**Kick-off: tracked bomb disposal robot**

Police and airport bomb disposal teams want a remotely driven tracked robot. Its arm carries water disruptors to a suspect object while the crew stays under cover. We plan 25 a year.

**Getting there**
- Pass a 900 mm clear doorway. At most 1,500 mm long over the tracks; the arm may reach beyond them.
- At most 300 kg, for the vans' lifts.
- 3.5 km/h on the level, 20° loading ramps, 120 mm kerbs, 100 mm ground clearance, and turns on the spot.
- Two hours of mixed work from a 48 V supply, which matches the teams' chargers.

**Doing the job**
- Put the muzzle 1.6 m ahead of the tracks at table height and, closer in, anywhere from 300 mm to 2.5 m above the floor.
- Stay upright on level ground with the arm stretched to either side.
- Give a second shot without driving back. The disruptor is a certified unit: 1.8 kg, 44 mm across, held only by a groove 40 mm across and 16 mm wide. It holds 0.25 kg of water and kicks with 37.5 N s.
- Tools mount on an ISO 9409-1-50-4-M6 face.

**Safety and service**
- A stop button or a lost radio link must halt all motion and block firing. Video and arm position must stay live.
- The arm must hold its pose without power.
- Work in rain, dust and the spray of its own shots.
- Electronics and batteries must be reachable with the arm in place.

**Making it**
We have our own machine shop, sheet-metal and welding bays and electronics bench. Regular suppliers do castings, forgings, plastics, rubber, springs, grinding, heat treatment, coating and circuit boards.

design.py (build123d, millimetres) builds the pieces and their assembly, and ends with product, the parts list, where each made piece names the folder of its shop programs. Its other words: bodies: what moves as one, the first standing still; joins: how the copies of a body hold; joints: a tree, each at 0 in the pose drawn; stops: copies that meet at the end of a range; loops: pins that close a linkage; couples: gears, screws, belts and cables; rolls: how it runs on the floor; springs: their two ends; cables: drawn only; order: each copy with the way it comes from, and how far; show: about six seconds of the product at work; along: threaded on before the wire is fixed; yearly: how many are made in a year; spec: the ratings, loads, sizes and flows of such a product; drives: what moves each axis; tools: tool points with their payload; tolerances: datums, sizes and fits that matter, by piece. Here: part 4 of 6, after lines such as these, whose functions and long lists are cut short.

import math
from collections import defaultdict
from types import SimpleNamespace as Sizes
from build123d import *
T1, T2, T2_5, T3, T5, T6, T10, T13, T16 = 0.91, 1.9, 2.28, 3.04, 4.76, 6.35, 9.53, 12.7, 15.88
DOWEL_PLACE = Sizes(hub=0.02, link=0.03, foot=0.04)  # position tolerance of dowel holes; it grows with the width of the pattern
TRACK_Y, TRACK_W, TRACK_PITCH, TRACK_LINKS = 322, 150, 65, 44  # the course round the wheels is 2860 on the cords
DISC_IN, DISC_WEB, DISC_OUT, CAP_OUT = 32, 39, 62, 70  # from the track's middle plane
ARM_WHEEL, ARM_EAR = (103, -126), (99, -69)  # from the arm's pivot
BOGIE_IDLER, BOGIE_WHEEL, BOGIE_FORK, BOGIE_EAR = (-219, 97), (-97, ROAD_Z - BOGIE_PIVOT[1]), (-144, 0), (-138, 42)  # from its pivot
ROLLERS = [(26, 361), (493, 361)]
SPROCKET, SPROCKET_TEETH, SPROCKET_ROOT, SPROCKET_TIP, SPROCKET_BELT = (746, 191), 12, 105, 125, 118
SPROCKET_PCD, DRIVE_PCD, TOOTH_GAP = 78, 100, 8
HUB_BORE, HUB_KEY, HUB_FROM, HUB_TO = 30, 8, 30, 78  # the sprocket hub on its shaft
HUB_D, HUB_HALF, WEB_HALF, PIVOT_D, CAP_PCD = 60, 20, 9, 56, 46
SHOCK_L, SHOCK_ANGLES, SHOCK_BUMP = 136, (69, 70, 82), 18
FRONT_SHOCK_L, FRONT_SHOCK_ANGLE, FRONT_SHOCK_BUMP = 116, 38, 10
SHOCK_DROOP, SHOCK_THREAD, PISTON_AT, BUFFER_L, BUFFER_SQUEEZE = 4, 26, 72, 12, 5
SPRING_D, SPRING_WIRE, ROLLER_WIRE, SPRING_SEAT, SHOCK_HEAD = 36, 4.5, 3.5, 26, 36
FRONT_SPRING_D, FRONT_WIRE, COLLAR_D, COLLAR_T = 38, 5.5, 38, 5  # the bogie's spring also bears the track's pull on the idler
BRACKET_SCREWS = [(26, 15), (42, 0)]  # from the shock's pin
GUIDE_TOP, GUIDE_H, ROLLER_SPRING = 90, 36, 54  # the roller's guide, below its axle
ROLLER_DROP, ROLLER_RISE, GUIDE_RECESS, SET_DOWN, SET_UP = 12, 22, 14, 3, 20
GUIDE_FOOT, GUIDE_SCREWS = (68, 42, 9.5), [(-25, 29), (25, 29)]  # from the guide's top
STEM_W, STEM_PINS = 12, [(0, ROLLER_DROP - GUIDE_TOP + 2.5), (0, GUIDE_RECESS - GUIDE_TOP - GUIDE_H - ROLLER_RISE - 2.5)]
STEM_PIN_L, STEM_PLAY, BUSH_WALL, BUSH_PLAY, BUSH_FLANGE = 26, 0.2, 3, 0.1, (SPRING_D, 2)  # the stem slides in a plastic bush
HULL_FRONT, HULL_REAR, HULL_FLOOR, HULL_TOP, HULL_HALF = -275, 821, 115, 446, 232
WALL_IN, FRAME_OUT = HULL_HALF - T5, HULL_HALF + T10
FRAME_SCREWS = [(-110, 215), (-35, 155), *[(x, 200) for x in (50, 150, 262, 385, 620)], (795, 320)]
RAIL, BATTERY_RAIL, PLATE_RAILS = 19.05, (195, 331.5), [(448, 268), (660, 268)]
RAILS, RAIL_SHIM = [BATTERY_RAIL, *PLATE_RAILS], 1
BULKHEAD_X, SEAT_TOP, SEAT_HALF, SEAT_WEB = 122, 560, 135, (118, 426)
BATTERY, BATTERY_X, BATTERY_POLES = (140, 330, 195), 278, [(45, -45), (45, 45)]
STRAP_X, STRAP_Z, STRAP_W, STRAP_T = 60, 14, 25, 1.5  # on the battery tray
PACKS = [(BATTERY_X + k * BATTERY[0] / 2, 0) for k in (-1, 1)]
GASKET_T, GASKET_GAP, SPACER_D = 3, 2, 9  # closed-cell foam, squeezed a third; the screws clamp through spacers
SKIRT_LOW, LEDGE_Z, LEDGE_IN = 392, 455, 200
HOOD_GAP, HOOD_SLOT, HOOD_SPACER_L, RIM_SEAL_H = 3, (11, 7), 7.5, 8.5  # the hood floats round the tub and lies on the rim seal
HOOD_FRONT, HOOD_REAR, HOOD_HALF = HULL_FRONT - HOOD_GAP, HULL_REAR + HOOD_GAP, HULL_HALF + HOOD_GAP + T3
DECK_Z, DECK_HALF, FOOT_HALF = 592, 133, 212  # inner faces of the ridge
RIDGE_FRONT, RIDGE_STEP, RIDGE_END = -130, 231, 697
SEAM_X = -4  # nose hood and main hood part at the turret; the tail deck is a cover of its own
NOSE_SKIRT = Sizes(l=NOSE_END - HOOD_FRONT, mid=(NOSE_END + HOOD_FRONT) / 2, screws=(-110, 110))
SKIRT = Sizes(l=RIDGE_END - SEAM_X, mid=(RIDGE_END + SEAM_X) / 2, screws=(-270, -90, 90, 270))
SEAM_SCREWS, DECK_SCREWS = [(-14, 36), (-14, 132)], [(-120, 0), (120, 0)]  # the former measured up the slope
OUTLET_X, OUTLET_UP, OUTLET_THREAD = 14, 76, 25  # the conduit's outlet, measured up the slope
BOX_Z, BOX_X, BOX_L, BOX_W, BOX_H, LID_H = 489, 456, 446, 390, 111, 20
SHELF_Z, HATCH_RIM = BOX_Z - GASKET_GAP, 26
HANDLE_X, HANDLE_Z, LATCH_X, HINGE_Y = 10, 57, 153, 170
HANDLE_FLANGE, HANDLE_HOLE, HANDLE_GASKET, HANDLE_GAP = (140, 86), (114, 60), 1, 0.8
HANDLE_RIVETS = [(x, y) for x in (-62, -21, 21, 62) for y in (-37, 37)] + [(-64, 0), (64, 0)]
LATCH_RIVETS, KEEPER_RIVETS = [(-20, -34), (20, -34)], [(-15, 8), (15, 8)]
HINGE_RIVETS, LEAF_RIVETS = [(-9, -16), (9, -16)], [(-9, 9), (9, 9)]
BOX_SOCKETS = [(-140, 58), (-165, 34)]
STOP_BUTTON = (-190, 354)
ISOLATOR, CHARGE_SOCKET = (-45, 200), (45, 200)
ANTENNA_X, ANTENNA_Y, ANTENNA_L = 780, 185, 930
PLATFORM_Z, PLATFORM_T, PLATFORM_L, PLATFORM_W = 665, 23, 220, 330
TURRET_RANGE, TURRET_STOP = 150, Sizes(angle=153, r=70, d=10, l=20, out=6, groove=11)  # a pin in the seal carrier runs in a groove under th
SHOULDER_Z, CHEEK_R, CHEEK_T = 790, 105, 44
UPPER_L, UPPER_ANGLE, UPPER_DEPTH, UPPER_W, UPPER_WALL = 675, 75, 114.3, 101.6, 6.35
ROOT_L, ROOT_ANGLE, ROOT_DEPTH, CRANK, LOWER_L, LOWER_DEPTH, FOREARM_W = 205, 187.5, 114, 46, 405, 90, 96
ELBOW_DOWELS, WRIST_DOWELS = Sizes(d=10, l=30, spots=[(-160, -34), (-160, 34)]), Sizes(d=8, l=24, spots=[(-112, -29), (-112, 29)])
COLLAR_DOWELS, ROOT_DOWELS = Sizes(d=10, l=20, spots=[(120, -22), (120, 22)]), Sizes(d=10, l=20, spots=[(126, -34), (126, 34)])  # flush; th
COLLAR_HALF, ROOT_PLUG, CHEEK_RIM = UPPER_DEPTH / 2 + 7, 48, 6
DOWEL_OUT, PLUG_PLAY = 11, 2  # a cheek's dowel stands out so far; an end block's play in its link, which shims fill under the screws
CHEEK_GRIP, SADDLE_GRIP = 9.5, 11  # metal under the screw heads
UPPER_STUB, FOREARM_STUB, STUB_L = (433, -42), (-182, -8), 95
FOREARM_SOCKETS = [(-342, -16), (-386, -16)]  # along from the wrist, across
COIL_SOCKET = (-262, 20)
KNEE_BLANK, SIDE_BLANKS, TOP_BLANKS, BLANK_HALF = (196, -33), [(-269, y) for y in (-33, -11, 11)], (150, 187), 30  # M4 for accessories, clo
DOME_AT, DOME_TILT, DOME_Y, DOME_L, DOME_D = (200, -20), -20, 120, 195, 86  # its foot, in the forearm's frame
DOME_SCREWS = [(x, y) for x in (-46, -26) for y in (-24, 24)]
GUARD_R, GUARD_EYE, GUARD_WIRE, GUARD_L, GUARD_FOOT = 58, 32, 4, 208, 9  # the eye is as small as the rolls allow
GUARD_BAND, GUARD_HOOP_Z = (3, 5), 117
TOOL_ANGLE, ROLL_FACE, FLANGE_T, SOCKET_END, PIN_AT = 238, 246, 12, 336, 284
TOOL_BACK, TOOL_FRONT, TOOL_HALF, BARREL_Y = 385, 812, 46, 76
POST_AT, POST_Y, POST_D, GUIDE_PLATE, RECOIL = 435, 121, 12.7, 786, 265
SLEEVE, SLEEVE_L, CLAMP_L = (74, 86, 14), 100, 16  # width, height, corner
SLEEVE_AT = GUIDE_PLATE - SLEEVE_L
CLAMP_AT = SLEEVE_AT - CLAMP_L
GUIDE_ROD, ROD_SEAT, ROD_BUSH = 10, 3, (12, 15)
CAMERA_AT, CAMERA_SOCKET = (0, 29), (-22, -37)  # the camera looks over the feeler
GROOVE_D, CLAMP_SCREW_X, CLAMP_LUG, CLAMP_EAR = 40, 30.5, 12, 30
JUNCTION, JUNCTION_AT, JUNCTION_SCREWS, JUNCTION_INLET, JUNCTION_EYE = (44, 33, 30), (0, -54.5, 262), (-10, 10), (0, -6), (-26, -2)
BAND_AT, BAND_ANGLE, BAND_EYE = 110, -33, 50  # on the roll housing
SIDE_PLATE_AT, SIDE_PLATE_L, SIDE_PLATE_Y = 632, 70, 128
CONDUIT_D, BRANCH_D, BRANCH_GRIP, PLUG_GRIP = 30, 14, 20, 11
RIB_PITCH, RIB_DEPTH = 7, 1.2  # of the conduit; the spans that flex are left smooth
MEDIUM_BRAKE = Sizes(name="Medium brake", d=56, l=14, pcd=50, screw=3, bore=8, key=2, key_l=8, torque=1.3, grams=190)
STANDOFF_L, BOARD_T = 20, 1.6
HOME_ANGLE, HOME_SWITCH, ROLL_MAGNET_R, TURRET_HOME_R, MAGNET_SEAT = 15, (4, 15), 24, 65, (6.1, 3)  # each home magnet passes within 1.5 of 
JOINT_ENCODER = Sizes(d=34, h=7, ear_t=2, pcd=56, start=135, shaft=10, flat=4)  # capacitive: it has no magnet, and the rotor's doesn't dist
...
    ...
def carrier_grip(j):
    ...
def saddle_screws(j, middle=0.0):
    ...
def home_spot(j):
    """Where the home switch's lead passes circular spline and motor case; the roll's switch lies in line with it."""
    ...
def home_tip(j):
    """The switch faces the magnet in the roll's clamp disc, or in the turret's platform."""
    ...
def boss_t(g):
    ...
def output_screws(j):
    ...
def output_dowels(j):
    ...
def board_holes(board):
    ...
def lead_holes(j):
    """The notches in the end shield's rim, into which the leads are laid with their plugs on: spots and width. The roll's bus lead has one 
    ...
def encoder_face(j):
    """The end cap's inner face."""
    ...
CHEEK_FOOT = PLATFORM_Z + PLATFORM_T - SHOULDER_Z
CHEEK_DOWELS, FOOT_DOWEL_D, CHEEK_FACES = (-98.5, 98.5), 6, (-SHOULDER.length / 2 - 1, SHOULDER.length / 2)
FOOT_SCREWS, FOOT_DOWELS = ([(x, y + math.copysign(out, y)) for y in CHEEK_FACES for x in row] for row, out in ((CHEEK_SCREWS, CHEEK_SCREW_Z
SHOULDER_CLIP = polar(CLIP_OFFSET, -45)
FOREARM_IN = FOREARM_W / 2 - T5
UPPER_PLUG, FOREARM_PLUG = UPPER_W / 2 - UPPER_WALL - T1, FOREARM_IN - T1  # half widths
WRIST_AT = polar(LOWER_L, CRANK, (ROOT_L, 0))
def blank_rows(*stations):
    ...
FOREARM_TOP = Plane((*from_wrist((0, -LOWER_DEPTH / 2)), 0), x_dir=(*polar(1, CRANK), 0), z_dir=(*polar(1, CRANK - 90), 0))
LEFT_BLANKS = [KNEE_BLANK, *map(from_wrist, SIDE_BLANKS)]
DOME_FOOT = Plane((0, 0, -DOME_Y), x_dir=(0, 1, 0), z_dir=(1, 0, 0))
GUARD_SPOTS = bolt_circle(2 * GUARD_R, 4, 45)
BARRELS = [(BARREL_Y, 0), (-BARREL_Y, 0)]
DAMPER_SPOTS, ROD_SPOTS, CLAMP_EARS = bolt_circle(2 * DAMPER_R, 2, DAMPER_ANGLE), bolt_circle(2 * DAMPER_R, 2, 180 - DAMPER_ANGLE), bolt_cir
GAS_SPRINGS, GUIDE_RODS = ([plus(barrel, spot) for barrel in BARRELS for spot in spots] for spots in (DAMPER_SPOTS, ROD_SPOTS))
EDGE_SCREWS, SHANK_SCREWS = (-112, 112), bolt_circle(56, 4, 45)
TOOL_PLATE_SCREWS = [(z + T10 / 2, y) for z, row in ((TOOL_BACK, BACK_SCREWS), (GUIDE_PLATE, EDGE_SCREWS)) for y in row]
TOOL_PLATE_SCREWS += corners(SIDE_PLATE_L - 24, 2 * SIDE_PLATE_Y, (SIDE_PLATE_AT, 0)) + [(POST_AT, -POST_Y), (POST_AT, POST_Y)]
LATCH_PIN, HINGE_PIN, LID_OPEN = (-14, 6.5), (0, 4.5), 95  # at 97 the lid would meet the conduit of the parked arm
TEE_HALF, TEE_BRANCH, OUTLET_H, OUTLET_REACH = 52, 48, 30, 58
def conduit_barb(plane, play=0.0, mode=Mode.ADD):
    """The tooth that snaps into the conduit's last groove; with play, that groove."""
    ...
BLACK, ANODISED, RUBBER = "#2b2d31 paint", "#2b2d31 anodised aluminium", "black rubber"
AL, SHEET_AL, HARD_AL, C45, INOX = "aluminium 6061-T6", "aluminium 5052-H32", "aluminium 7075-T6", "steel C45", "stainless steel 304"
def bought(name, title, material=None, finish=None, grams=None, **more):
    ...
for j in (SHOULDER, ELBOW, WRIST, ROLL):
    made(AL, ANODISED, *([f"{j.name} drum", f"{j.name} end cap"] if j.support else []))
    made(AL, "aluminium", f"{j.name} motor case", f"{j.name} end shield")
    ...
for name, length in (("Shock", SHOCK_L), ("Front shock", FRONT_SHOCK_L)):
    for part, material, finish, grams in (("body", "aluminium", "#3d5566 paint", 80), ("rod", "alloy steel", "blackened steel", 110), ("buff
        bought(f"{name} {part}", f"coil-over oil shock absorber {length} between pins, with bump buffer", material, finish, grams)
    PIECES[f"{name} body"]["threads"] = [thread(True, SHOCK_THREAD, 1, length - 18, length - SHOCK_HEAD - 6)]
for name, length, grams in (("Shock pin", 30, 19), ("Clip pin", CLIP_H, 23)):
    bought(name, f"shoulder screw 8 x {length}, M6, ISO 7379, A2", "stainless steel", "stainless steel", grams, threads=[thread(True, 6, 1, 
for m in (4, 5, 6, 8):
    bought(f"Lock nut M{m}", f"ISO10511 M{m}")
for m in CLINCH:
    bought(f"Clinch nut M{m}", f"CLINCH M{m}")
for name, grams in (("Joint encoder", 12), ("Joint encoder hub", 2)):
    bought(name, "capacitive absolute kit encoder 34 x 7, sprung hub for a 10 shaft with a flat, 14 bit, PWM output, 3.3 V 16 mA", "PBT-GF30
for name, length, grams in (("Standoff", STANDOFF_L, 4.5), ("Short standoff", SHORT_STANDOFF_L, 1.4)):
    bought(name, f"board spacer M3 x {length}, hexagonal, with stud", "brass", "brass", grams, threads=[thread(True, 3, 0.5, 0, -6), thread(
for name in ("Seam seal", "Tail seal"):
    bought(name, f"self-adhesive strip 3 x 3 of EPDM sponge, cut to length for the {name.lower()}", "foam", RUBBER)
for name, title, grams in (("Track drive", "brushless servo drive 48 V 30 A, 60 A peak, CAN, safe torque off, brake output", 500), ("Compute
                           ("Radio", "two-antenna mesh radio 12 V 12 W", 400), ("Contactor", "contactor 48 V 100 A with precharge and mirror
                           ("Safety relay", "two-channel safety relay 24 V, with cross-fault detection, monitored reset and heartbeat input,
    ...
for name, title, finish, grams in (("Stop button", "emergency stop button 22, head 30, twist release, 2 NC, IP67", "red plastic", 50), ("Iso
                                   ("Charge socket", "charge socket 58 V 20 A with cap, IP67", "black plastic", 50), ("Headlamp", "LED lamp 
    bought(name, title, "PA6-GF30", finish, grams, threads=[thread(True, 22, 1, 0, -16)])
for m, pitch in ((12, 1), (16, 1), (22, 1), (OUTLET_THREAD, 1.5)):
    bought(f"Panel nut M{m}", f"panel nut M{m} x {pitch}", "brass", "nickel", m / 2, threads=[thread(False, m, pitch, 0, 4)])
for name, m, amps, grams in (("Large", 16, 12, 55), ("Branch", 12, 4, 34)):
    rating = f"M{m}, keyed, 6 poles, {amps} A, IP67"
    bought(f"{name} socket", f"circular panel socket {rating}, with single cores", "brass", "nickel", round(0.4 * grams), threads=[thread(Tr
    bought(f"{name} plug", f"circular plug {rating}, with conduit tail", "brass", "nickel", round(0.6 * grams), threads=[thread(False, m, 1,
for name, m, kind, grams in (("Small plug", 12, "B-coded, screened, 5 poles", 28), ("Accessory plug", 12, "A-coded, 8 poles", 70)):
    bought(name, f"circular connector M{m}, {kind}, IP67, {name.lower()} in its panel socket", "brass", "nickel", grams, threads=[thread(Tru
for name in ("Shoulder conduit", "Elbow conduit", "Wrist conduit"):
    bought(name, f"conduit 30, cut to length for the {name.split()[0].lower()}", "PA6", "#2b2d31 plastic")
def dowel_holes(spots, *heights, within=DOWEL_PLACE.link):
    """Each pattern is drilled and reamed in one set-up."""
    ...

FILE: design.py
DOWEL_HOLES = {
    **{f"{j.name} output hub": dowel_holes(output_dowels(j), 2, within=DOWEL_PLACE.hub) for j in (TURRET_JOINT, SHOULDER, ELBOW, WRIST, ROLL)},
    "Platform": dowel_holes(output_dowels(TURRET_JOINT), 2) + dowel_holes(FOOT_DOWELS, PLATFORM_T - 2, within=DOWEL_PLACE.foot),
    "Shoulder cheek": dowel_holes(output_dowels(SHOULDER), 2) + dowel_holes([(x, CHEEK_FOOT + 2) for x in CHEEK_DOWELS], CHEEK_T / 2),
    "Shoulder saddle": [hole for x, z in COLLAR_DOWELS.spots for hole in dowel_holes([(x, 2 - COLLAR_HALF), (x, COLLAR_HALF - 2)], z)],
    "Elbow block": dowel_holes(ELBOW_DOWELS.spots, 2 - UPPER_PLUG, UPPER_PLUG - 2),
    "Elbow bearing cheek": dowel_holes(ELBOW_DOWELS.spots, UPPER_W / 2 + 2),
    "Elbow drive cheek": dowel_holes(ELBOW_DOWELS.spots, UPPER_W / 2 + 2) + dowel_holes(output_dowels(ELBOW), ELBOW.length / 2 + 2),
    "Elbow saddle": dowel_holes(ROOT_DOWELS.spots, 2 - FOREARM_PLUG, FOREARM_PLUG - 2),
    "Wrist block": dowel_holes(WRIST_DOWELS.spots, 2 - FOREARM_PLUG, FOREARM_PLUG - 2),
    "Wrist bearing cheek": dowel_holes(WRIST_DOWELS.spots, FOREARM_W / 2 + 2),
    "Wrist drive cheek": dowel_holes(WRIST_DOWELS.spots, FOREARM_W / 2 + 2) + dowel_holes(output_dowels(WRIST), WRIST.length / 2 + 2),
    "Tool flange": dowel_holes(output_dowels(ROLL), 2, within=DOWEL_PLACE.hub),
}


# ---------------------------------------------------------------- Assembly
# Cap screws are class 12.9. Threads without a locking insert get thread locker, which also seals the holes that go through
# Side frames, shaft housings, sprocket caps, the camera yoke and the links' end blocks are bedded in flange sealant, and all ball bearings are sealed

PLACES, BODIES = defaultdict(list), defaultdict(list, hull=[])
JOINS, JOINTS, STOPS, LOOPS, COUPLES, SPRINGS, DRIVES, ROLLING, ORDER = ([] for _ in range(9))
X, Y, Z, HERE = Vector(1, 0, 0), Vector(0, 1, 0), Vector(0, 0, 1), Location()


def point(frame, *at):
    return [round(v, 3) for v in (frame * Pos(*(at or (0, 0, 0)))).position]


def heading(frame, way):
    return [round(v, 6) for v in (frame * Pos(Vector(way))).position - frame.position]


def side_view(spot=(0, 0), y=0.0, angle=0.0):
    """A frame at (x, z) whose z points to the robot's left."""
    return Plane((spot[0], y, spot[1]), x_dir=(1, 0, 0), z_dir=(0, -1, 0)).location * Rot(0, 0, angle)


def spread(face, spots):
    """Places on a face; a list of places stands for itself."""
    return face if isinstance(face, list) else [(face.location if isinstance(face, Plane) else face) * Pos(*p) for p in spots]


def join(kind, first, *others):
    JOINS.extend([first, other, kind] for other in others)


def joint(name, on, moves, frame, kind="hinge", axis=Z, **more):
    JOINTS.append({"name": name, "type": kind, "on": on, "moves": moves, "at": point(frame), "axis": heading(frame, axis), **more})


def o_ring_piece(bore, cord):
    return bought(f"O-ring {bore}x{cord}", f"ORING {bore}x{cord}", "rubber NBR", RUBBER)


class Group:
    """Pieces that are put together in order, in a frame of their own."""

    def __init__(self, name, body, frame=HERE):
        self.name, self.body, self.frame, self.steps = name, body, frame, []

    def copy(self, piece, place, body=None):
        PLACES[piece].append(self.frame * place)
        BODIES[body or self.body].append(f"{piece}-{len(PLACES[piece])}")
        return BODIES[body or self.body][-1]

    def step(self, names, way, travel=80, **more):
        if isinstance(way, list):
            more["path"] = [heading(self.frame, move) for move in way]
        elif way is not None:
            more.update({"from": heading(self.frame, way), "travel": travel})
        self.steps.append({"put": names, **more})
        return names

    def put(self, piece, place=HERE, way=None, travel=80, body=None, **more):
        return self.step([self.copy(piece, place, body)], way, travel, **more)[0]

    def put_all(self, piece, places, way=None, travel=80, body=None):
        """Copies that come in side by side, along their own z unless a way is given."""
        return self.step([self.copy(piece, place, body) for place in places], places[0].z_axis.direction if way is None else way, travel)

    def unit(self, parts, place, way, travel=80):
        return self.step([self.copy(piece, place, body) for piece, body in parts], way, travel)

    def take(self, group, way, travel=150):
        ORDER.append({"group": group.name, "steps": group.steps})
        self.step(["@" + group.name], way, travel)

    def screws(self, m, length, face, spots=CENTRE, body=None, kind="Cap", way=None):
        standard = {"Cap": "ISO4762", "Button": "ISO7380", "Countersunk": "ISO10642"}[kind]
        return self.put_all(bought(f"{kind} screw M{m}x{length}", f"{standard} M{m}x{length}"), spread(face, spots), way, length + 10, body)

    def bearing(self, name, title, place, way, inner, outer, travel=80, grams=(None, None)):
        more = ("bearing steel", "bright steel") if grams[0] else (None, None)
        return self.unit([(bought(f"{name} {part} ring", title, *more, mass), body) for part, body, mass in zip(("inner", "outer"), (inner, outer), grams)], place, way, travel)

    def ball_bearing(self, number, place, way, inner, outer, travel=80):
        return self.bearing(f"Bearing {number}", f"BEARING {number}", place, way, inner, outer, travel)

    def key(self, d, z, width, length, body=None):
        high, sunk = KEYS[width]
        name = bought(f"Key {width}x{length}", f"feather key {width} x {high} x {length}, DIN 6885 form A", C45, "bright steel", round(0.0074 * width * high * length, 1))
        return self.put(name, Pos(d / 2 - sunk, 0, z), X, 20, body)

    def dowels(self, into, d, length, face, spots, sunk, body=None):
        pins = [place * Pos(0, 0, -sunk) for place in spread(face, spots)]
        join("press", into, *self.put_all(bought(f"Dowel {d}x{length}", f"ISO2338 {d}x{length}"), pins, travel=length + 10, body=body))

    def bolts(self, m, length, face, spots, grip, kind="Button"):
        """Screws with lock nuts, where the sheet is too thin for a thread."""
        self.screws(m, length, face, spots, kind=kind)
        self.put_all(f"Lock nut M{m}", [place * under(-grip).location for place in spread(face, spots)], travel=15)

    def o_ring(self, bore, cord, z, way):
        """Lies in the corner seat of a face at z that looks along way."""
        self.put(o_ring_piece(bore, cord), Pos(0, 0, z - way * 0.4 * cord), way * Z, 20)

    def panel(self, piece, face, spots, t, m):
        self.put_all(piece, spread(face, spots))
        self.put_all(f"Panel nut M{m}", [place * under(-t).location for place in spread(face, spots)], travel=40)


def hub_bearings(group, arm, spot, wheel):
    for z in (-14, 0):
        inner, outer = group.ball_bearing(6204, Pos(*spot, z), Z, wheel, None)
        join("press", outer, arm)
        join("press", inner, f"Wheel axle-{len(PLACES['Wheel circlip']) + 1}")
    join("snap", group.put("Wheel circlip", Pos(*spot, 14), Z), arm)
    joint(wheel, group.body, wheel, group.frame * Pos(*spot))


def wheel_pair(group, kind, spot, wheel, hand):
    """hand is 1 on the robot's left and -1 on its right. The inner disc and the axle are fitted now; gives the steps that follow the track."""
    outward, late = Pos(*spot) * Rot(90 - 90 * hand, 0, 0) * Rot(0, 0, 25), Group(wheel, wheel, group.frame)
    for word, owner, place in (("inner", group, outward * Rot(180, 0, 0)), ("outer", late, outward)):
        disc = Group(f"{wheel} {word} disc", wheel, group.frame * place)
        rim, band = disc.put(f"{kind} wheel"), disc.put(f"{kind} tyre", Pos(0, 0, DISC_IN), Z)
        join("glue", band, rim)
        owner.take(disc, place.z_axis.direction, 80)
    side, k = ("left", 1) if hand > 0 else ("right", 2)
    COUPLES.append({"follows": wheel, "drive": f"{side} track", "between": [band, f"Sprocket-{k}"], "belt": f"Track-{k}"})
    if wheel.endswith("road wheel 2"):
        ROLLING.append([wheel, band])
    group.put("Wheel axle", outward, -hand * Z, 130)
    late.put("Axle nut", outward * Pos(0, 0, DISC_WEB), hand * Z)
    late.put("Hub cap", outward * Pos(0, 0, DISC_WEB), hand * Z)
    late.screws(4, 35, outward * Pos(0, 0, CAP_OUT - 4), bolt_circle(CAP_PCD, 4))
    return late.steps


def on_body(group, body):
    """The same group and steps, for pieces of another body."""
    other = Group(group.name, body, group.frame)
    other.steps = group.steps
    return other


def frame_face(hand, spots, lift=0):
    """Places on the side frame's outer face."""
    return [side_view(spot, -hand * (FRAME_OUT + lift)) * Rot(90 - 90 * hand, 0, 0) for spot in spots]


def frame_back(hand, spots, lift=0):
    return [place * under(-T10 - lift).location for place in frame_face(hand, spots)]


def arm_swing(ear, pin, stroke):
    """How far an arm turns as its shock closes by stroke; ear and pin are measured from the pivot."""
    r, reach, length = math.hypot(*ear), math.hypot(*pin), math.dist(ear, pin)
    spread_at = lambda side: math.degrees(math.acos((r * r + reach * reach - side * side) / (2 * r * reach)))
    return round(math.copysign(1, ear[0] * pin[1] - ear[1] * pin[0]) * (spread_at(length) - spread_at(length - stroke)), 2)


def fit_suspension(bench, side, hand):
    """Arms, shocks and rollers go on the side frame; gives the steps that follow the track."""
    y, late = -hand * TRACK_Y, []
    stations = [("Bogie arm", BOGIE_EAR, [("Idler", BOGIE_IDLER), ("Road", BOGIE_WHEEL)], "Front shock", FRONT_SHOCK_L, FRONT_SHOCK_ANGLE, FRONT_SHOCK_BUMP)]
    stations += [("Swing arm", ARM_EAR, [("Road", ARM_WHEEL)], "Shock", SHOCK_L, angle, SHOCK_BUMP) for angle in SHOCK_ANGLES]
    for k, (pivot, pin, (piece, ear, wheels, shock, length, angle, bump)) in enumerate(zip(POSTS, SHOCK_PINS, stations), 1):
        body, damper, rod = (f"{side} {word} {k}" for word in ("arm", "shock", "shock rod"))
        arm = Group(body, body, side_view(pivot, y))
        lever = arm.put(piece)
        for face in (top(14), under(-14)):
            join("press", arm.put("Pivot bush", face.location, face.z_dir), lever)
        for kind, spot in wheels:
            hub_bearings(arm, lever, spot, f"{side} {kind.lower()} wheel {k}")
        along = Plane((*ear, 0), x_dir=(*polar(1, angle + 90), 0), z_dir=(*polar(1, angle), 0)).location
        strut = Group(damper, damper, arm.frame * along)
        tube, piston, buffer = strut.unit([(f"{shock} body", damper), (f"{shock} rod", rod), (f"{shock} buffer", rod)], HERE, None)
        spring = strut.put("Long spring" if length == SHOCK_L else "Short spring", Pos(0, 0, SPRING_SEAT), Z, 130, "hull")
        collar = Pos(0, 0, length - SHOCK_HEAD) * Rot(0, 0, 90 * hand)
        strut.put("Spring collar", collar, Z)
        strut.put_all("Collar screw", [collar * end(COLLAR_D / 2).location * Pos(0, COLLAR_T / 2)], travel=12)
        arm.take(strut, along.z_axis.direction)
        outward = Rot(90 - 90 * hand, 0, 0)
        arm.put("Shock pin", Pos(*ear) * outward * Pos(0, 0, 15), hand * Z, body=rod)
        arm.put("Lock nut M6", Pos(*ear) * outward * under(-15).location, -hand * Z, body=rod)
        for kind, spot in wheels:
            wheel = f"{side} {kind.lower()} wheel {k}"
            late += wheel_pair(on_body(arm, wheel), kind, spot, wheel, hand)
        bench.take(arm, -hand * Y, 170)
        hub = arm.frame * outward
        bench.put("End washer", hub * Pos(0, 0, 15.6), -hand * Y)
        bench.screws(8, 20, hub * Pos(0, 0, 19.6), kind="Button")
        bench.put("Pivot cap", hub * Pos(0, 0, HUB_HALF), -hand * Y, body=body)
        bench.screws(4, 12, hub * Pos(0, 0, HUB_HALF + 6), bolt_circle(CAP_PCD, 4, 45), body, "Button")
        bench.put(f"{side.title()} shock bracket", side_view(pin, y), [X * 32 + Z * 12, -hand * 200 * Y])
        bench.screws(8, 25, frame_back(hand, [plus(pin, p) for p in BRACKET_SCREWS]))
        bench.put("Shock pin", side_view(pin, y) * outward * Pos(0, 0, 17), -hand * Y)
        line = arm.frame * along
        swing, ends = [arm_swing(ear, polar(length, angle, ear), stroke) for stroke in (-SHOCK_DROOP, bump)], ([tube, piston], [tube, buffer])
        joint(body, "hull", body, arm.frame, range=sorted(swing))
        STOPS.extend({"joint": body, "at": at, "between": pair} for at, pair in zip(swing, ends))
        joint(damper, "hull", damper, side_view(pin, y))  # it rocks only as far as the arm leads it
        joint(rod, damper, rod, line * Pos(0, 0, PISTON_AT - SHOCK_DROOP), "slide", range=[-SHOCK_DROOP, bump])
        STOPS.extend({"joint": rod, "at": at, "between": pair} for at, pair in zip((-SHOCK_DROOP, bump), ends))
        LOOPS.append({"between": [rod, body], "at": point(line), "axis": [0, 1, 0]})
        SPRINGS.append({"copy": spring, "from": [rod, point(line, 0, 0, SPRING_SEAT)], "to": [damper, point(line, 0, 0, length - SHOCK_HEAD)]})
    for k, spot in enumerate(ROLLERS, 1):
        body, wheel = f"{side} tensioner {k}", f"{side} roller {k}"
        roller = Group(body, body, side_view(spot, y))
        carrier = roller.put("Roller carrier")
        hub_bearings(roller, carrier, (0, 0), wheel)
        late += wheel_pair(on_body(roller, wheel), "Roller", (0, 0), wheel, hand)
        bump = roller.put("Stop pin", Pos(*STEM_PINS[0], -STEM_PIN_L / 2), hand * Z)
        upright = Pos(0, -GUIDE_TOP) * Rot(-90, 0, 0)
        spring = roller.put("Roller spring", upright, -Y, 130, "hull")
        guide = roller.put("Guide bush", upright, -Y, 80, "hull")
        roller.put("Roller bracket", upright * Rot(0, 0, 90 - 90 * hand), -Y, 80, "hull")
        stop = roller.put("Stop pin", Pos(*STEM_PINS[1], -STEM_PIN_L / 2), hand * Z)
        join("press", carrier, bump, stop)
        bench.take(roller, [Z * 10, -hand * 170 * Y])
        bench.put_all("Washer M8", frame_face(hand, GUIDE_HOLES[2 * k - 2:2 * k], GUIDE_FOOT[2]), travel=160)
        bench.screws(8, 20, frame_face(hand, GUIDE_HOLES[2 * k - 2:2 * k], GUIDE_FOOT[2] + 1.6), kind="Button")
        joint(body, "hull", body, roller.frame * Pos(0, -GUIDE_TOP - GUIDE_H / 2), "slide", Y, range=[-ROLLER_DROP, ROLLER_RISE])
        STOPS.extend([{"joint": body, "at": -ROLLER_DROP, "between": [bump, guide]}, {"joint": body, "at": ROLLER_RISE, "between": [stop, guide]}])
        SPRINGS.append({"copy": spring, "from": ["hull", point(roller.frame, 0, -GUIDE_TOP)], "to": [body, point(roller.frame, 0, ROLLER_SPRING - GUIDE_TOP)]})
    return late


def fit_side(robot, side, hand):
    """The suspension is built on its side frame on the bench, and screwed to the tub from outside; then comes the final drive. Gives the steps that fit the track."""
    out, bench = -hand * Y, Group(f"{side} side unit", "hull")
    bench.put(f"{side.title()} side frame", side_view(y=-HULL_HALF if hand > 0 else FRAME_OUT))
    bench.put_all("Pivot post", frame_face(hand, POSTS))
    bench.put_all("Post washer", frame_back(hand, POSTS))
    bench.screws(16, 35, frame_back(hand, POSTS, 6))
    outer_discs = fit_suspension(bench, side, hand)
    robot.take(bench, out)
    robot.screws(6, 20, frame_face(hand, FRAME_SCREWS), kind="Button")
    robot.put_all("Bracket pad", frame_face(hand, PADS), travel=160)
    robot.screws(6, 25, frame_face(hand, PAD_HOLES, T6), kind="Button")
    body, frame = f"{side} sprocket", frame_face(hand, [SPROCKET])[0]
    shaft, drive = Group(f"{side} shaft", body, frame), Group(f"{side} final drive", "hull", frame)
    spindle, housing = shaft.put("Sprocket shaft"), drive.put("Shaft housing")
    for z, way in ((-10, -Z), (14, Z)):
        inner, outer = shaft.bearing("Bearing 6206", "ball bearing 6206-2RS 30 x 62 x 16", Pos(0, 0, z), way, body, "hull", 100, (60, 140))
        join("press", inner, spindle)
        join("press", outer, housing)
    shaft.key(25, -50, 8, 32)
    shaft.key(30, 56, 8, 32)
    drive.take(shaft, -Z)
    join("snap", drive.put("Drive circlip", Pos(0, 0, -12), -Z), housing)
    join("press", drive.put(bought("Drive seal", "rotary shaft seal 40 x 62 x 7, type AS, nbr", "rubber NBR", RUBBER, 20), under(41).location, Z), housing)
    robot.take(drive, out)
    motor = robot.unit([("Gearmotor", "hull"), ("Gearmotor output", body)], frame * Pos(0, 0, -T10 - T5), [out * -62, Z * 400])
    robot.screws(8, 35, frame * Pos(0, 0, 10), bolt_circle(DRIVE_PCD, 4, 45))
    joint(f"{side} track", "hull", body, side_view(SPROCKET, -hand * (FRAME_OUT + 10)))
    DRIVES.append({"joint": f"{side} track", "by": motor, "rated": 86, "peak": 200, "speed": 520, "brake": True})
    late, belt = Group(body, body, frame), Group(f"{side} track", "hull")
    late.put("Sprocket hub", HERE, Z)
    late.put("End washer", Pos(0, 0, HUB_TO), Z)
    late.screws(8, 20, top(HUB_TO + 4), kind="Button")
    # The track is laid round the loose sprocket. With the rollers held down, both slide on from the side, up to the inner discs.
    belt.put("Sprocket", frame * Pos(0, 0, SPROCKET_SEAT), body=body)
    belt.put("Track", side_view(y=-hand * TRACK_Y), in_place="wound")
    late.take(belt, Z, 200)
    late.put("Sprocket cap", Pos(0, 0, SPROCKET_SEAT + T16), Z)
    late.screws(10, 35, top(SPROCKET_SEAT + T16 + T5), bolt_circle(SPROCKET_PCD, 3), kind="Button")
    return late.steps + outer_discs


def weld_tub():
    """TIG fillet welds, in a jig."""
    tub = Group("tub", "hull")
    belly = tub.put("Belly")
    walls = []
    for side, hand, y in (("left", 1, -WALL_IN), ("right", -1, HULL_HALF)):
        wall = Group(f"{side} wall", "hull")
        walls.append(wall.put("Side wall", side_view(y=y)))
        join("press", walls[-1], *wall.put_all("Clinch nut M6", frame_back(hand, FRAME_SCREWS + PAD_HOLES, T5), travel=10))
        tub.take(wall, -hand * Y, 80)
    join("weld", belly, *walls, tub.put("Battery tray", Pos(BATTERY_X, 0, HULL_FLOOR + T5), Z, 400))
    ribs = tub.put_all("Bulkhead", [end(x).location for x in (-BULKHEAD_X - T5, BULKHEAD_X)], Z, 400)
    webs = tub.put_all("Seat web", [Rot(0, 0, a) for a in (180, 0)], Z, 200)
    top_plate = tub.put("Turret seat", Pos(0, 0, SEAT_TOP - T13), Z)
    for web, wall in zip(webs, walls):
        join("weld", web, wall, top_plate, *ribs)
    for rib in ribs:
        join("weld", rib, belly, *walls, top_plate)
    return tub

def fit_electrics(robot):
    robot.panel("Headlamp", end(HULL_FRONT, -1), [(y, -z) for y, z in LAMPS], T5, 22)
    for piece, spot in (("Isolator", ISOLATOR), ("Charge socket", CHARGE_SOCKET)):
        robot.panel(piece, end(HULL_REAR), [spot], T5, 22)
    for spot in PACKS:
        robot.put("Battery", Pos(*spot, BATTERY_Z), Z, 500)
    join("tie", robot.put("Battery strap", Pos(BATTERY_X + STRAP_X, 0, HULL_FLOOR + T5), in_place="threaded"), "Battery tray-1")
    rail = Group("battery rail", "hull", Pos(BATTERY_RAIL[0], 0, BATTERY_RAIL[1]))
    join("glue", rail.put("Cross rail"), rail.put("Battery pad", Pos(0, 0, -RAIL / 2 - PAD_T), -Z))
    robot.take(rail, Z, 300)
    robot.put_all("Cross rail", [Pos(x, 0, z) for x, z in PLATE_RAILS], Z, 300)
    for hand in (1, -1):
        robot.put_all("Rail shim", frame_back(hand, RAILS, T5), Z, 200)
        robot.screws(8, 30, frame_face(hand, RAILS), kind="Button")


def fit_electronics(robot):
    deck = Group("electronics", "hull", Pos(0, 0, PLATE_Z + T5))
    deck.put("Electronics plate", Pos(0, 0, -T5))
    for piece, (*size, spots) in UNITS.items():
        deck.put_all(piece, spread(HERE, spots))
        deck.screws(4, 8, top(3), [p for spot in spots for p in unit_feet(size, spot)])
    holes = [plus(POWER_BOARD_AT, p) for p in POWER_BOARD_HOLES]
    deck.put_all("Standoff", spread(HERE, holes))
    deck.put("Power board", Pos(*POWER_BOARD_AT, STANDOFF_L), Z)
    deck.screws(3, 6, top(STANDOFF_L + BOARD_T), holes)
    robot.put_all("Rubber mount", spread(top(PLATE_Z - MOUNT_H), MOUNTS))
    robot.take(deck, Z, 300)
    robot.screws(6, 12, top(PLATE_Z + T5), MOUNTS)
    robot.panel("Stop button", end(HULL_REAR), [STOP_BUTTON], T5, 22)


YOKE = NOSE.location * Pos(YOKE_AT, 0, T3)
DRIVE_CAMERA = Pos(*point(YOKE, 0, 0, YOKE_H)) * Rot(0, -90 - DRIVE_CAMERA_TILT, 0)
OUTLET = LEFT_SLOPE.location * Pos(OUTLET_X, OUTLET_UP)


def other_side(face):
    """Where the same flat facet lies, turned over, on the robot's right."""
    flip = lambda v: Vector(v.X, -v.Y, v.Z)
    return Plane(flip(face.origin + face.z_dir * T3), x_dir=flip(face.x_dir), z_dir=-flip(face.z_dir))


def seam_places(lift):
    return spread(LEFT_SLOPE.offset(lift), SEAM_SCREWS), spread(RIGHT_SLOPE.offset(lift), [(x, -y) for x, y in SEAM_SCREWS])


def build_main_hood():
    hood = Group("hood", "hull")
    ridge = hood.put("Ridge")
    step = hood.put("Step plate", end(RIDGE_STEP - T3).location, X, 500)
    shelf = hood.put("Box shelf", Pos(BOX_X, 0, SHELF_Z - T5), -Z)
    tail = hood.put("Tail plate", end(RIDGE_END - T3).location, X)
    skirts = hood.put_all("Skirt", [Pos(SKIRT.mid, 0) * Rot(0, 0, a) for a in (180, 0)], -Z)
    join("weld", ridge, step, shelf, tail, *skirts)
    join("weld", shelf, step, tail)
    join("weld", tail, *skirts)
    for places in seam_places(-2 * T3):
        lugs = hood.put_all("Hood lug", places, -places[0].z_axis.direction, 30)
        join("weld", ridge, *lugs)
        for lug, nut in zip(lugs, hood.put_all("Clinch nut M5", [place * Rot(180, 0, 0) for place in places], travel=10)):
            join("press", lug, nut)
    hood.panel("Conduit elbow", OUTLET, CENTRE, T3, OUTLET_THREAD)
    join("glue", ridge, *hood.put_all("Seam seal", [Pos(SEAM_X - GASKET_T / 2, 0) * Rot(0, 0, a) for a in (0, 180)], -X, 40))
    join("glue", tail, hood.put("Tail seal", Pos(RIDGE_END, 0, LEDGE_Z - T3), X, 20))
    return hood


def build_nose_hood():
    hood = Group("nose hood", "hull")
    ridge = hood.put("Front ridge")
    skirts = hood.put_all("Nose skirt", [Pos(NOSE_SKIRT.mid, 0) * Rot(0, 0, a) for a in (180, 0)], -Z)
    ledge = hood.put("Front ledge", Pos(HOOD_FRONT, 0, LEDGE_Z - T3), Z)
    front = hood.put("Front skirt", end(HOOD_FRONT - T3).location, -X)
    nose = hood.put("Nose plate", NOSE.location, NOSE.z_dir)
    join("weld", ridge, nose, *skirts)
    join("weld", front, nose, ledge, *skirts)
    join("weld", ledge, *skirts)
    for skirt, way, faces in zip(skirts, (1, -1), ((NOSE_FOOT[0], NOSE_CHEEK[0]), (other_side(NOSE_FOOT[0]), other_side(NOSE_CHEEK[0])))):
        foot, cheek = (hood.put(piece, face.location, way * face.z_dir) for piece, face in zip(("Nose foot", "Nose cheek"), faces))
        join("weld", foot, front, skirt, cheek)
        join("weld", cheek, nose, ridge)
    hood.put("Camera yoke", YOKE, NOSE.z_dir)
    hood.bolts(5, 14, YOKE * Pos(0, 0, T3), YOKE_SCREWS, 2 * T3)
    join("snap", hood.put("Camera grommet", YOKE * Pos(0, 0, T3), NOSE.z_dir, 20), nose)
    hood.put("Drive camera", DRIVE_CAMERA, NOSE.z_dir)
    for y in (-YOKE_HALF - T3, YOKE_HALF + T3):
        hood.screws(6, 12, DRIVE_CAMERA * flank(y).location, kind="Button")
    return hood


def fit_hood(robot):
    """Three covers, each TIG welded from outside and dressed. They come off with the arm in place: the main hood slides back, and opens all of the electronics."""
    tail = Group("tail deck", "hull")
    join("weld", tail.put("Tail deck"), tail.put("Rear skirt", end(HOOD_REAR).location, X))
    tail.panel("Rear camera", top(LEDGE_Z), [REAR_CAMERA_AT], T3, 16)
    tail.panel("Antenna", top(LEDGE_Z), [(ANTENNA_X, -ANTENNA_Y), (ANTENNA_X, ANTENNA_Y)], T3, 16)
    join("glue", robot.put("Rim seal", Pos(0, 0, HULL_TOP), in_place="wound"), "Belly-1", "Side wall-1", "Side wall-2")
    robot.take(build_main_hood(), [Z * 8, X * 200, Z * 400])
    robot.take(build_nose_hood(), [Z * 8, X * -300])
    robot.take(tail, [X * 2, Z * 100])
    robot.screws(5, 10, top(DECK_Z + T3), DECK_SCREWS, kind="Button")
    for places in seam_places(0):
        robot.screws(5, 10, places, kind="Button")
    for way, x in ((-1, HULL_FRONT), (1, HULL_REAR)):
        for face, spots in ((flank(way * HULL_HALF), [(u, -way * z) for u, z in SIDE_SCREWS]), (end(x, way), [(y, way * z) for y, z in END_SCREWS])):
            robot.put_all("Hood spacer", spread(face, spots), travel=12)
            robot.screws(4, 12, face.offset(HOOD_SPACER_L), spots, kind="Button")


BOX = Pos(BOX_X, 0, BOX_Z)


def fit_box(robot):
    box, lid = Group("box", "hull", BOX), Group("lid", "lid", BOX)
    left, right, front, rear = box_walls(BOX_H)
    rivets = lambda place, spots, body=None: box.put_all("Rivet", spread(place * Pos(0, 0, 1.5), spots), travel=20, body=body)
    for group, piece, place in ((box, "Box", HERE), (lid, "Lid", under(BOX_H + LID_H).location)):
        join("weld", group.put(piece, place), group.put(f"{piece} side", side_view(y=T2 - BOX_W / 2), -Y), group.put(f"{piece} side", side_view(y=BOX_W / 2), Y))
    for hand, wall in ((1, left), (-1, right)):
        place = wall.location * Pos(hand * HANDLE_X, HANDLE_Z - BOX_H)
        box.put("Handle gasket", place, wall.z_dir)
        box.put("Handle", place * Pos(0, 0, HANDLE_GAP), wall.z_dir)
        box.put_all("Handle rivet", spread(place * Pos(0, 0, HANDLE_GAP + 1.5), HANDLE_RIVETS), travel=20)
    box.panel("Small plug", box_walls(0)[3], BOX_SOCKETS, T2, 12)
    join("snap", box.put("Box grommet", Pos(*BOX_LEAD, T2), Z, 20), "Box-1")
    box.put("Tool interlock", Pos(*INTERLOCK_AT, T2), Z, 150)
    box.bolts(4, 12, top(T2 + 3), unit_feet(INTERLOCK, INTERLOCK_AT), T2 + 3, "Cap")
    join("glue", box.put("Lid seal", HERE, Z, 20), "Box-1")
    shelf = Pos(BOX_X, 0, SHELF_Z)
    join("glue", "Box shelf-1", robot.put("Hatch gasket", shelf, Z))
    robot.put_all("Gasket spacer", spread(shelf, BOX_SCREWS))
    robot.take(box, Z)
    box = in_frame(robot, BOX, "hull")
    box.screws(4, 8, top(T2), BOX_SCREWS, kind="Button")
    box.take(lid, Z, 80)
    for side, hand, wall in (("left", 1, left), ("right", -1, right)):
        place = front.location * Pos(hand * HINGE_Y, 0)
        hinge = box.unit([("Hinge", "hull"), ("Hinge leaf", "lid")], place, -hand * Y)
        rivets(place, HINGE_RIVETS)
        rivets(place, LEAF_RIVETS, "lid")
        place = wall.location * Pos(hand * LATCH_X, 0)
        box.put("Keeper", place, wall.z_dir, body="lid")
        rivets(place, KEEPER_RIVETS, "lid")
        latch = box.unit([("Latch", "hull"), ("Hasp", f"{side} hasp")], place, wall.z_dir)
        rivets(place, LATCH_RIVETS)
        joint(f"{side} latch", "hull", f"{side} hasp", BOX * place * Pos(0, *LATCH_PIN), axis=X, range=[0, 180], holds_by=latch)
    joint("lid", "hull", "lid", BOX * front.location * Pos(HINGE_Y, *HINGE_PIN), axis=X, range=[0, LID_OPEN], holds_by=hinge, after={"left latch": 90, "right latch": 90})
    STOPS.append({"joint": "lid", "at": LID_OPEN, "between": hinge})


def plug_face(j):
    return j.flat or j.d / 2 - 1.5


def joint_drive(j, name, housing, frame, case, out, clock=0.0):
    """Builds a joint on the bench: case and out are the bodies of its housing and its output, which is turned by clock.
    The cores of socket and home switch pass their holes with bare crimp contacts, which then click into their plug housings."""
    inside = ELBOW if j is TURRET_JOINT else j
    g, n, spin, turn, shift = j.gear, inside.name, f"{name} rotor", Rot(0, 0, clock), Pos(0, 0, j.z_cup - inside.z_cup)
    rotor, motor, output, front, back, drive = (Group(f"{name} {word}", body, frame) for word, body in
                                                (("rotor set", spin), ("motor", case), ("output", out), ("seal", case), ("cap", case), ("drive", case)))
    shaft = rotor.put(f"{n} rotor shaft", shift)
    magnets = rotor.put(f"{n} rotor", Pos(0, 0, j.z_stack), -Z, 100)
    rear_inner, rear_outer = rotor.ball_bearing(j.ball[0], Pos(0, 0, j.z_rear), Z, spin, case)
    rotor.key(j.brake.bore, j.z_brake + 7, j.brake.key, j.brake.key_l)
    join("glue", shaft, magnets, rotor.put("Encoder magnet", Pos(0, 0, j.z_board - 6), Z))
    shell = motor.put(f"{n} motor case", shift)
    inner, outer = motor.ball_bearing(j.ball[0], Pos(0, 0, j.z_front), Z, spin, case)
    stator = motor.put(f"{n} stator", Pos(0, 0, j.z_stack), Z)
    motor.take(rotor, Z)
    join("press", outer, shell)
    join("glue", stator, shell)
    join("press", shaft, inner, rear_inner)
    wave = motor.put(f"{n} wave generator", Pos(0, 0, j.z_spline), -Z, body=spin)
    motor.put(bought(f"Shaft washer M{g.end_screw}", f"large washer M{g.end_screw}, {4 * g.end_screw} x 1.5", "mild steel S235", "zinc steel", round(0.14 * g.end_screw ** 2, 1)), under(j.z_spline).location, -Z, body=spin)
    motor.screws(g.end_screw, screw_length(g.end_screw, 1.5), under(j.z_spline - 1.5), body=spin)
    motor.key(g.shaft, (j.z_spline + j.z_hub) / 2, g.key, g.key_l, spin)
    key_step = motor.steps.pop()
    motor.steps.insert(-3, {"put": key_step["put"], "path": [heading(frame, X * (KEYS[g.key][1] + 0.3)), heading(frame, Z * -60)]})

    drum_copy = drive.put(housing)
    size = "x".join(map(str, j.bearing))
    hub = output.put(f"{j.name} output hub", turn)
    inner, outer = output.bearing(f"Crossed rollers {size}", f"crossed roller bearing {size.replace('x', ' x ')}, split outer ring", Pos(0, 0, j.z_bearing), Z, out, case, grams=ROLLER_GRAMS[j.bearing])
    join("press", inner, hub)
    output.dowels(hub, *j.dowel[1:], turn * under(0).location, output_dowels(j), 1.5 * j.dowel[1])
    disc = output.put(f"{j.name} clamp disc", turn * Pos(0, 0, j.z_disc), Z)
    if j is ROLL:
        join("glue", disc, output.put("Home magnet", Pos(*polar(ROLL_MAGNET_R, HOME_ANGLE), j.z_disc + 1), Z))
    drive.take(output, -Z)
    seal = bought("Seal " + "x".join(map(str, j.seal)), "rotary shaft seal {} x {} x {}, type AS, nbr".format(*j.seal), "rubber NBR", RUBBER, j.seal[0] / 3)
    carrier = front.put(f"{j.name} seal carrier")
    join("press", carrier, front.put(seal, Pos(0, 0, 2.5), Z))
    if j is TURRET_JOINT:  # the glued sleeve seals the lead's way into the pedestal
        front.dowels(carrier, TURRET_STOP.d, TURRET_STOP.l, Pos(*STOP_PIN_AT) * under(0).location, CENTRE, TURRET_STOP.l - TURRET_STOP.out)
        join("glue", carrier, front.put("Home switch", Pos(home_tip(j)), Z))
        join("glue", drum_copy, drive.put("Lead sleeve", HOME_MOUTH.offset(0.5).location, -HOME_MOUTH.z_dir, 20))
    drive.o_ring(j.bearing[1], j.cord, j.z_bearing + 2 - NIP, -1)
    drive.take(front, -Z)
    drive.screws(j.carrier[1], screw_length(j.carrier[1], carrier_grip(j)), under(j.carrier[1] + 1.5), bolt_circle(j.carrier[0], 6, 30))
    if j is ROLL:
        drive.screws(5, 6, RIM_SCREW, kind="Button")
        join("glue", drum_copy, drive.put("Home switch", Pos(home_tip(j)), Z, j.length))
    cup = drive.put(f"{n} flexspline", turn * Pos(0, 0, j.z_cup), Z, j.length, out)
    drive.screws(g.boss_screw, screw_length(g.boss_screw, boss_t(g) + 5, 1), turn * Pos(0, 0, j.z_cup + boss_t(g)), bolt_circle(g.boss_pcd, g.boss_n), out)
    drive.put(f"{n} circular spline", Pos(0, 0, j.z_spline), Z, j.length)
    drive.take(motor, Z, j.length)
    if not housing.endswith("drum"):
        join("glue", shell, drive.put("Lead sleeve", Pos(*home_spot(j), j.z_case), Z, 20))
    short, long = spline_screws(j)
    drive.screws(g.screw, screw_length(g.screw, g.w + j.flange_t), top(j.z_case + j.flange_t), short)
    if j is not TURRET_JOINT:  # the socket's cores are drawn up the open bore before the shield goes in
        drive.put_all("Large socket" if j.plug[0] == 16 else "Branch socket", spread(end(plug_face(j)), [(0, j.plug[1])]), travel=20)
    shield, (spots, hole), grip = drive.put(f"{n} end shield", shift, Z, 100), lead_holes(j), j.ball[3] + 1
    join("press", rear_outer, shield)
    bush = bought(f"Lead grommet {hole}x{grip}", f"slit grommet for a {hole} notch in {grip} of plate", "rubber EPDM", RUBBER)
    for spot in spots:
        join("snap", drive.put(bush, Pos(*spot, j.z_brake), Z, 20), shield)
    drive.screws(g.screw, screw_length(g.screw, j.z_brake - j.z_spline, 1.2), top(j.z_brake), long)
    drive.unit([(j.brake.name, case), (j.brake.name + " disc", spin)], Pos(0, 0, j.z_brake), Z)
    drive.screws(j.brake.screw, screw_length(j.brake.screw, j.brake.l - 4, 1.3), top(j.z_brake + j.brake.l - 4), bolt_circle(j.brake.pcd, 3, 30))
    post, foot = ("Short standoff", j.z_brake + j.brake.l) if j.brake is MEDIUM_BRAKE else ("Standoff", j.z_brake)
    drive.put_all(post, spread(top(foot), board_holes(j.board)))
    drive.put(j.board.name, Pos(0, 0, j.z_board), Z)
    drive.screws(3, 6, top(j.z_board + BOARD_T), board_holes(j.board))
    if j.support:
        drive.o_ring(g.d + 1, j.cord, j.z_cap, 1)
        cap = back.put(f"{n} end cap", Pos(0, 0, j.z_cap))
        if housing.endswith("drum"):
            back.unit([("Joint encoder", case), ("Joint encoder hub", out)], encoder_face(j).location, -Z)
            PLACES["Joint encoder hub"][-1] *= Rot(0, 0, -clock)
            back.screws(3, 6, encoder_face(j).offset(JOINT_ENCODER.ear_t), ENCODER_SCREWS)
        drive.take(back, Z)
        drive.screws(j.cap_screw, screw_length(j.cap_screw, j.cap_t - j.cap_screw - 0.5), top(j.length - j.cap_screw - 0.5), bolt_circle(j.cap_pcd, 6, 30))
    if housing.endswith("drum"):
        _, outer = drive.ball_bearing(j.support[0], Pos(0, 0, j.length - j.support[3]), Z, out, case)
        join("press", outer, cap)
    joint(spin, case, spin, frame * Pos(0, 0, j.z_front + j.ball[3] / 2))
    COUPLES.append({"follows": spin, "drive": name, "ratio": g.ratio, "between": [wave, cup], "unit": True})
    rated = min(g.torque, round(GEAR_EFFICIENCY * j.motor.torque * g.ratio))
    DRIVES.append({"joint": name, "by": [stator, magnets], "rated": rated, "peak": 2 * rated, "speed": SPEEDS[name], "brake": True})
    return drive


ROLLER_GRAMS = {(80, 120, 16): (215, 485), (70, 100, 13): (110, 240), (50, 80, 13): (80, 190), (40, 65, 10): (44, 116)}
GEAR_EFFICIENCY = 0.65
SPEEDS = {"turret": 15, "shoulder": 10, "elbow": 12, "wrist": 20, "wrist roll": 30}
TURRET = under(PLATFORM_Z).location
CHEEKS = side_view((0, SHOULDER_Z))
UPPER = side_view((0, SHOULDER_Z), angle=UPPER_ANGLE)
UPPER_END = UPPER * Pos(UPPER_L, 0)
FOREARM = UPPER_END * Rot(0, 0, ROOT_ANGLE - UPPER_ANGLE)
FOREARM_END = FOREARM * Pos(*WRIST_AT) * Rot(0, 0, CRANK)
HAND = FOREARM_END * Rot(0, 0, TOOL_ANGLE - ROOT_ANGLE - CRANK)
TOOL = HAND * Plane((0, 0, 0), x_dir=(0, 0, 1), z_dir=(1, 0, 0)).location
DOME = Pos(*DOME_AT) * Rot(0, 0, DOME_TILT)
BAND, JUNCTION_BOX = Pos(0, 0, BAND_AT) * Rot(0, 0, BAND_ANGLE), TOOL * Pos(JUNCTION_AT)
SHOULDER_CLIP_PLACE = Pos(*SHOULDER_CLIP, SHOULDER.length / 2 + 1 + CHEEK_T + T6) * Rot(0, 0, 45)
ELBOW_CLIP_PLACE = Pos(0, 0, ELBOW.length / 2 + 1 + ELBOW.web + 3) * Rot(0, 0, -110)


def pitch_joint(j, name, frame, link, parent, clock, grip):
    """A drum with its saddle, ready to go between the cheeks."""
    drive = joint_drive(j, name, f"{j.name} drum", frame * Pos(0, 0, -j.length / 2), link, parent, clock)
    drive.put("Wrist neck" if j is WRIST else f"{j.name} saddle", Pos(0, 0, j.length / 2), X)
    drive.screws(j.saddle[0], screw_length(j.saddle[0], grip), end(j.flat + grip), saddle_screws(j, j.length / 2))
    return drive


def in_frame(group, frame, body):
    other = Group(group.name, body, frame)
    other.steps = group.steps
    return other


def stub_cheek(j, piece, body, frame, place):
    """A cheek with its stub axle."""
    cheek, inner = Group(f"{j.name.lower()} bearing cheek", body, frame), Pos(0, 0, j.length / 2 + 1)
    side, stub = cheek.put(piece, place), cheek.put(f"{j.name} stub axle", inner, Z, 120)
    join("press", side, stub)
    return cheek


def stick_shims(group, block, shim, half):
    join("glue", block, group.put(shim, Pos(0, 0, half), Z, 12), group.put(shim, Pos(0, 0, -half - T1), -Z, 12))


def fit_fork(fork, j, drive, plug, side, screws, m, length, dowels):
    """Closes a link with its block. The drum comes on to the dowels with the driven cheek; the other cheek follows from the far side."""
    stopper = Group(f"{j.name.lower()} block", fork.body, fork.frame)
    block, faces = stopper.put(f"{j.name} block"), (under(-side), top(side))
    stick_shims(stopper, block, f"{j.name} shim", plug)
    fork.take(stopper, X, 80)
    for face in faces:
        fork.dowels(block, dowels.d, dowels.l, face, dowels.spots, dowels.l - DOWEL_OUT)
    bench = in_frame(drive, fork.frame, fork.body)
    bench.put(f"{j.name} drive cheek", Rot(180, 0, 0), -Z)
    bench.screws(j.out[2], screw_length(j.out[2], j.web - 4, 1.3), under(4 - j.length / 2 - j.web), output_screws(j))
    for group, face in zip((drive, stub_cheek(j, f"{j.name} bearing cheek", fork.body, fork.frame, HERE)), faces):
        fork.take(group, face.z_dir, 250)
        fork.screws(m, length, face.offset(CHEEK_GRIP), screws)


def build_tool():
    """Each barrel recoils on its own line, so that only its dampers' force reaches the arm. Their pull comes back to the back plate through the guide rods."""
    tool = Group("tool", "tool", TOOL)
    sheet = lambda y: Plane((0, y, 0), x_dir=(0, 0, 1), z_dir=(0, math.copysign(1, y), 0))
    behind = lambda spots: spread(under(TOOL_BACK), [(x, -y) for x, y in spots])
    tool.put("Back plate", Pos(0, 0, TOOL_BACK))
    tool.put_all("Guide rod", spread(HERE, GUIDE_RODS), travel=20)
    tool.screws(5, 16, behind(GUIDE_RODS))
    buffers = tool.put_all("Recoil buffer", spread(top(TOOL_BACK + T10), GUIDE_RODS), travel=420)
    join("glue", "Back plate-1", *buffers)
    for side, spot, buffer in zip(("left", "right"), BARRELS, buffers[::2]):
        body = f"{side} disruptor"
        barrel = Group(body, body, TOOL * Pos(*spot))
        tube, *_ = barrel.unit([(piece, None) for piece in ("Disruptor", "Disruptor cap", "Disruptor jacket")], HERE, None)
        halves = [Pos(0, 0, CLAMP_AT) * Rot(0, 0, a) for a in (0, 180)]
        for place in halves:
            join("clamp", barrel.put("Barrel clamp", place, place.y_axis.direction), tube)
        for place in halves:
            barrel.screws(5, 25, place * flank(CLAMP_LUG).location, [(CLAMP_SCREW_X, -CLAMP_L / 2)])
        sleeve = Group(f"{side} sleeve", body, barrel.frame * Pos(0, 0, SLEEVE_AT))
        block = sleeve.put("Barrel sleeve")
        for face in (under(ROD_BUSH[1]), top(SLEEVE_L - ROD_BUSH[1])):
            join("press", block, *sleeve.put_all("Rod bush", [Pos(*p) * face.location for p in ROD_SPOTS], travel=25))
        barrel.take(sleeve, Z, 300)
        barrel.screws(6, 30, under(CLAMP_AT), CLAMP_EARS)
        for place in spread(HERE, DAMPER_SPOTS):
            barrel.unit([("Gas spring", body), ("Gas spring rod", "tool")], place, -Z, 350)
        tool.take(barrel, Z, 420)
        # The shot drives the barrel back; the gas in its two dampers returns it and holds it on the front stop
        joint(f"{side} recoil", "tool", body, TOOL * Pos(*spot, SLEEVE_AT + SLEEVE_L / 2), "slide", range=[-RECOIL, 0], holds_by="load")
        STOPS.extend([{"joint": f"{side} recoil", "at": -RECOIL, "between": [block, buffer]}, {"joint": f"{side} recoil", "at": 0, "between": [block, "Guide plate-1"]}])
    front = Group("tool front", "tool", TOOL * Pos(0, 0, GUIDE_PLATE))
    front.put("Guide plate")
    front.panel("Aiming camera", top(T10), [CAMERA_AT], T10, 12)
    tool.take(front, Z, 250)
    tool.screws(5, 16, top(GUIDE_PLATE + T10), GUIDE_RODS)
    tool.put_all("Lock nut M5", spread(top(GUIDE_PLATE + T10), GAS_SPRINGS), travel=15)
    join("press", tool.put("Nozzle", Pos(*BARRELS[0]), Z, body="left disruptor"), "Disruptor-1")
    cover = Group("tool cover", "tool", TOOL)
    cover.put("Tool plate", sheet(-TOOL_HALF).location)
    cover.put_all("Tool side plate", [Pos(way * SIDE_PLATE_Y - T10 / 2, 0, SIDE_PLATE_AT) * Rot(0, 90, 0) for way in (1, -1)], Y)
    cover.put_all("Tool post", spread(sheet(0), TOOL_PLATE_SCREWS[-2:]), Y)
    cover.screws(5, 12, sheet(-TOOL_HALF - T2_5), TOOL_PLATE_SCREWS[6:], kind="Button")
    tool.take(cover, -Y, 120)
    tool.screws(5, 12, sheet(-TOOL_HALF - T2_5), TOOL_PLATE_SCREWS[:6], kind="Button")
    tool.put("Tool plate", sheet(TOOL_HALF).location, Y)
    tool.screws(5, 12, sheet(TOOL_HALF + T2_5), TOOL_PLATE_SCREWS, kind="Button")
    tool.put("Tool shank", HERE, -Z)
    tool.screws(6, 16, under(TOOL_BACK - 8), SHANK_SCREWS)
    tool.put_all("Tool plug", behind([CAMERA_SOCKET]), travel=20)
    return tool


def build_forearm():
    box = Group("forearm box", "forearm", FOREARM)
    right = box.put("Right forearm side", Pos(0, 0, -FOREARM_W / 2))
    webs = [box.put(piece, HERE, Z) for piece in ("Top web", "Lower web")]
    join("weld", right, *webs)
    join("weld", box.put("Left forearm side", Pos(0, 0, FOREARM_IN), Z), *webs)
    guard = Group("dome", "forearm", FOREARM * DOME * DOME_FOOT.location)
    cage = Group("cage", "forearm", guard.frame)
    eye = cage.put("Guard eye", Pos(0, 0, GUARD_L))
    ribs = [cage.put("Guard rib", Rot(0, 0, a), Vector(*polar(1, a))) for a in range(45, 360, 90)]
    for hoop in (eye, cage.put("Guard hoop", Pos(0, 0, GUARD_HOOP_Z), -Z, 150)):
        join("weld", hoop, *ribs)
    cage.put_all("Guard nut", spread(HERE, GUARD_SPOTS), -Z)
    guard.put("Dome bracket", DOME_FOOT.location.inverse())
    guard.unit([("Dome base", None), ("Dome", None)], HERE, Z)
    guard.screws(4, 12, under(-T5), bolt_circle(56, 4, 45))
    guard.take(cage, Z, 250)
    guard.put_all("Guard nut", spread(under(-T5), GUARD_SPOTS), travel=12)
    box.take(guard, -Z)
    box.screws(4, 10, DOME * under(-FOREARM_W / 2 - T5).location, DOME_SCREWS, kind="Button")
    box.screws(4, 8, top(FOREARM_W / 2), LEFT_BLANKS, kind="Button")
    box.screws(4, 8, flank(-ROOT_DEPTH / 2), blank_rows(*TOP_BLANKS), kind="Button")
    box.put_all("Accessory plug", spread(FOREARM_TOP, FOREARM_SOCKETS))
    box.put_all("Small plug", spread(FOREARM_TOP, [COIL_SOCKET]))
    return box


UPPER_TEE = UPPER * Pos(*UPPER_STUB, UPPER_W / 2 + STUB_L + TEE_BRANCH) * Rot(0, 0, 4)
FOREARM_TEE = FOREARM_END * Pos(*FOREARM_STUB, FOREARM_W / 2 + STUB_L + TEE_BRANCH)
SHOULDER_TEE = UPPER * Pos(222, -69, 200)
ELBOW_TEE = FOREARM * Pos(180, 36, 180) * Rot(0, 0, 30)
DUST_CAPS = [FOREARM_END * Pos(x, y, FOREARM_W / 2) for x, y in ((-238, -48), (-262, -54))]
SPLITTER = FOREARM_END * Pos(-20, 2, 150) * Rot(0, 14, 0)


def conduit_length(start, stop):
    """A short length of ribbed conduit between two fittings, in the frame of the first."""
    far, crest = start.inverse() * stop, CONDUIT_D / 2
    mouths, root = (end(0), Plane(far * end(0, -1).location)), crest - RIB_DEPTH
    with BuildPart() as hose:
        with BuildLine(mode=Mode.PRIVATE) as path:
            near_end, far_end = Line((8, 0, 0), (TEE_HALF, 0, 0)), Line(*[(far * Pos(x, 0)).position for x in (-TEE_HALF, -8)])
            span = Spline(near_end @ 1, far_end @ 0, tangents=(near_end % 1, far_end % 0))
        steps = 4 * round(span.length / RIB_PITCH) - 1
        for k in range(steps + 1):
            with BuildSketch(Plane(span @ (k / steps), x_dir=Z.cross(span % (k / steps)), z_dir=span % (k / steps))):
                Circle((crest, root, root, crest)[k % 4])
        loft(ruled=True)
        for mouth in mouths:
            boss(CONDUIT_D, 8, TEE_HALF, plane=mouth)
            conduit_barb(mouth, 0.1, CUT)
        with BuildSketch(end(8)):
            Circle(crest - 2.5)
        sweep(path=path.line, mode=CUT)
    return hose.part


def make_shoulder_conduit():
    return conduit_length(SHOULDER_TEE, UPPER_TEE)


def make_elbow_conduit():
    return conduit_length(ELBOW_TEE, FOREARM_TEE)


def make_wrist_conduit():
    return conduit_length(FOREARM_TEE, SPLITTER)
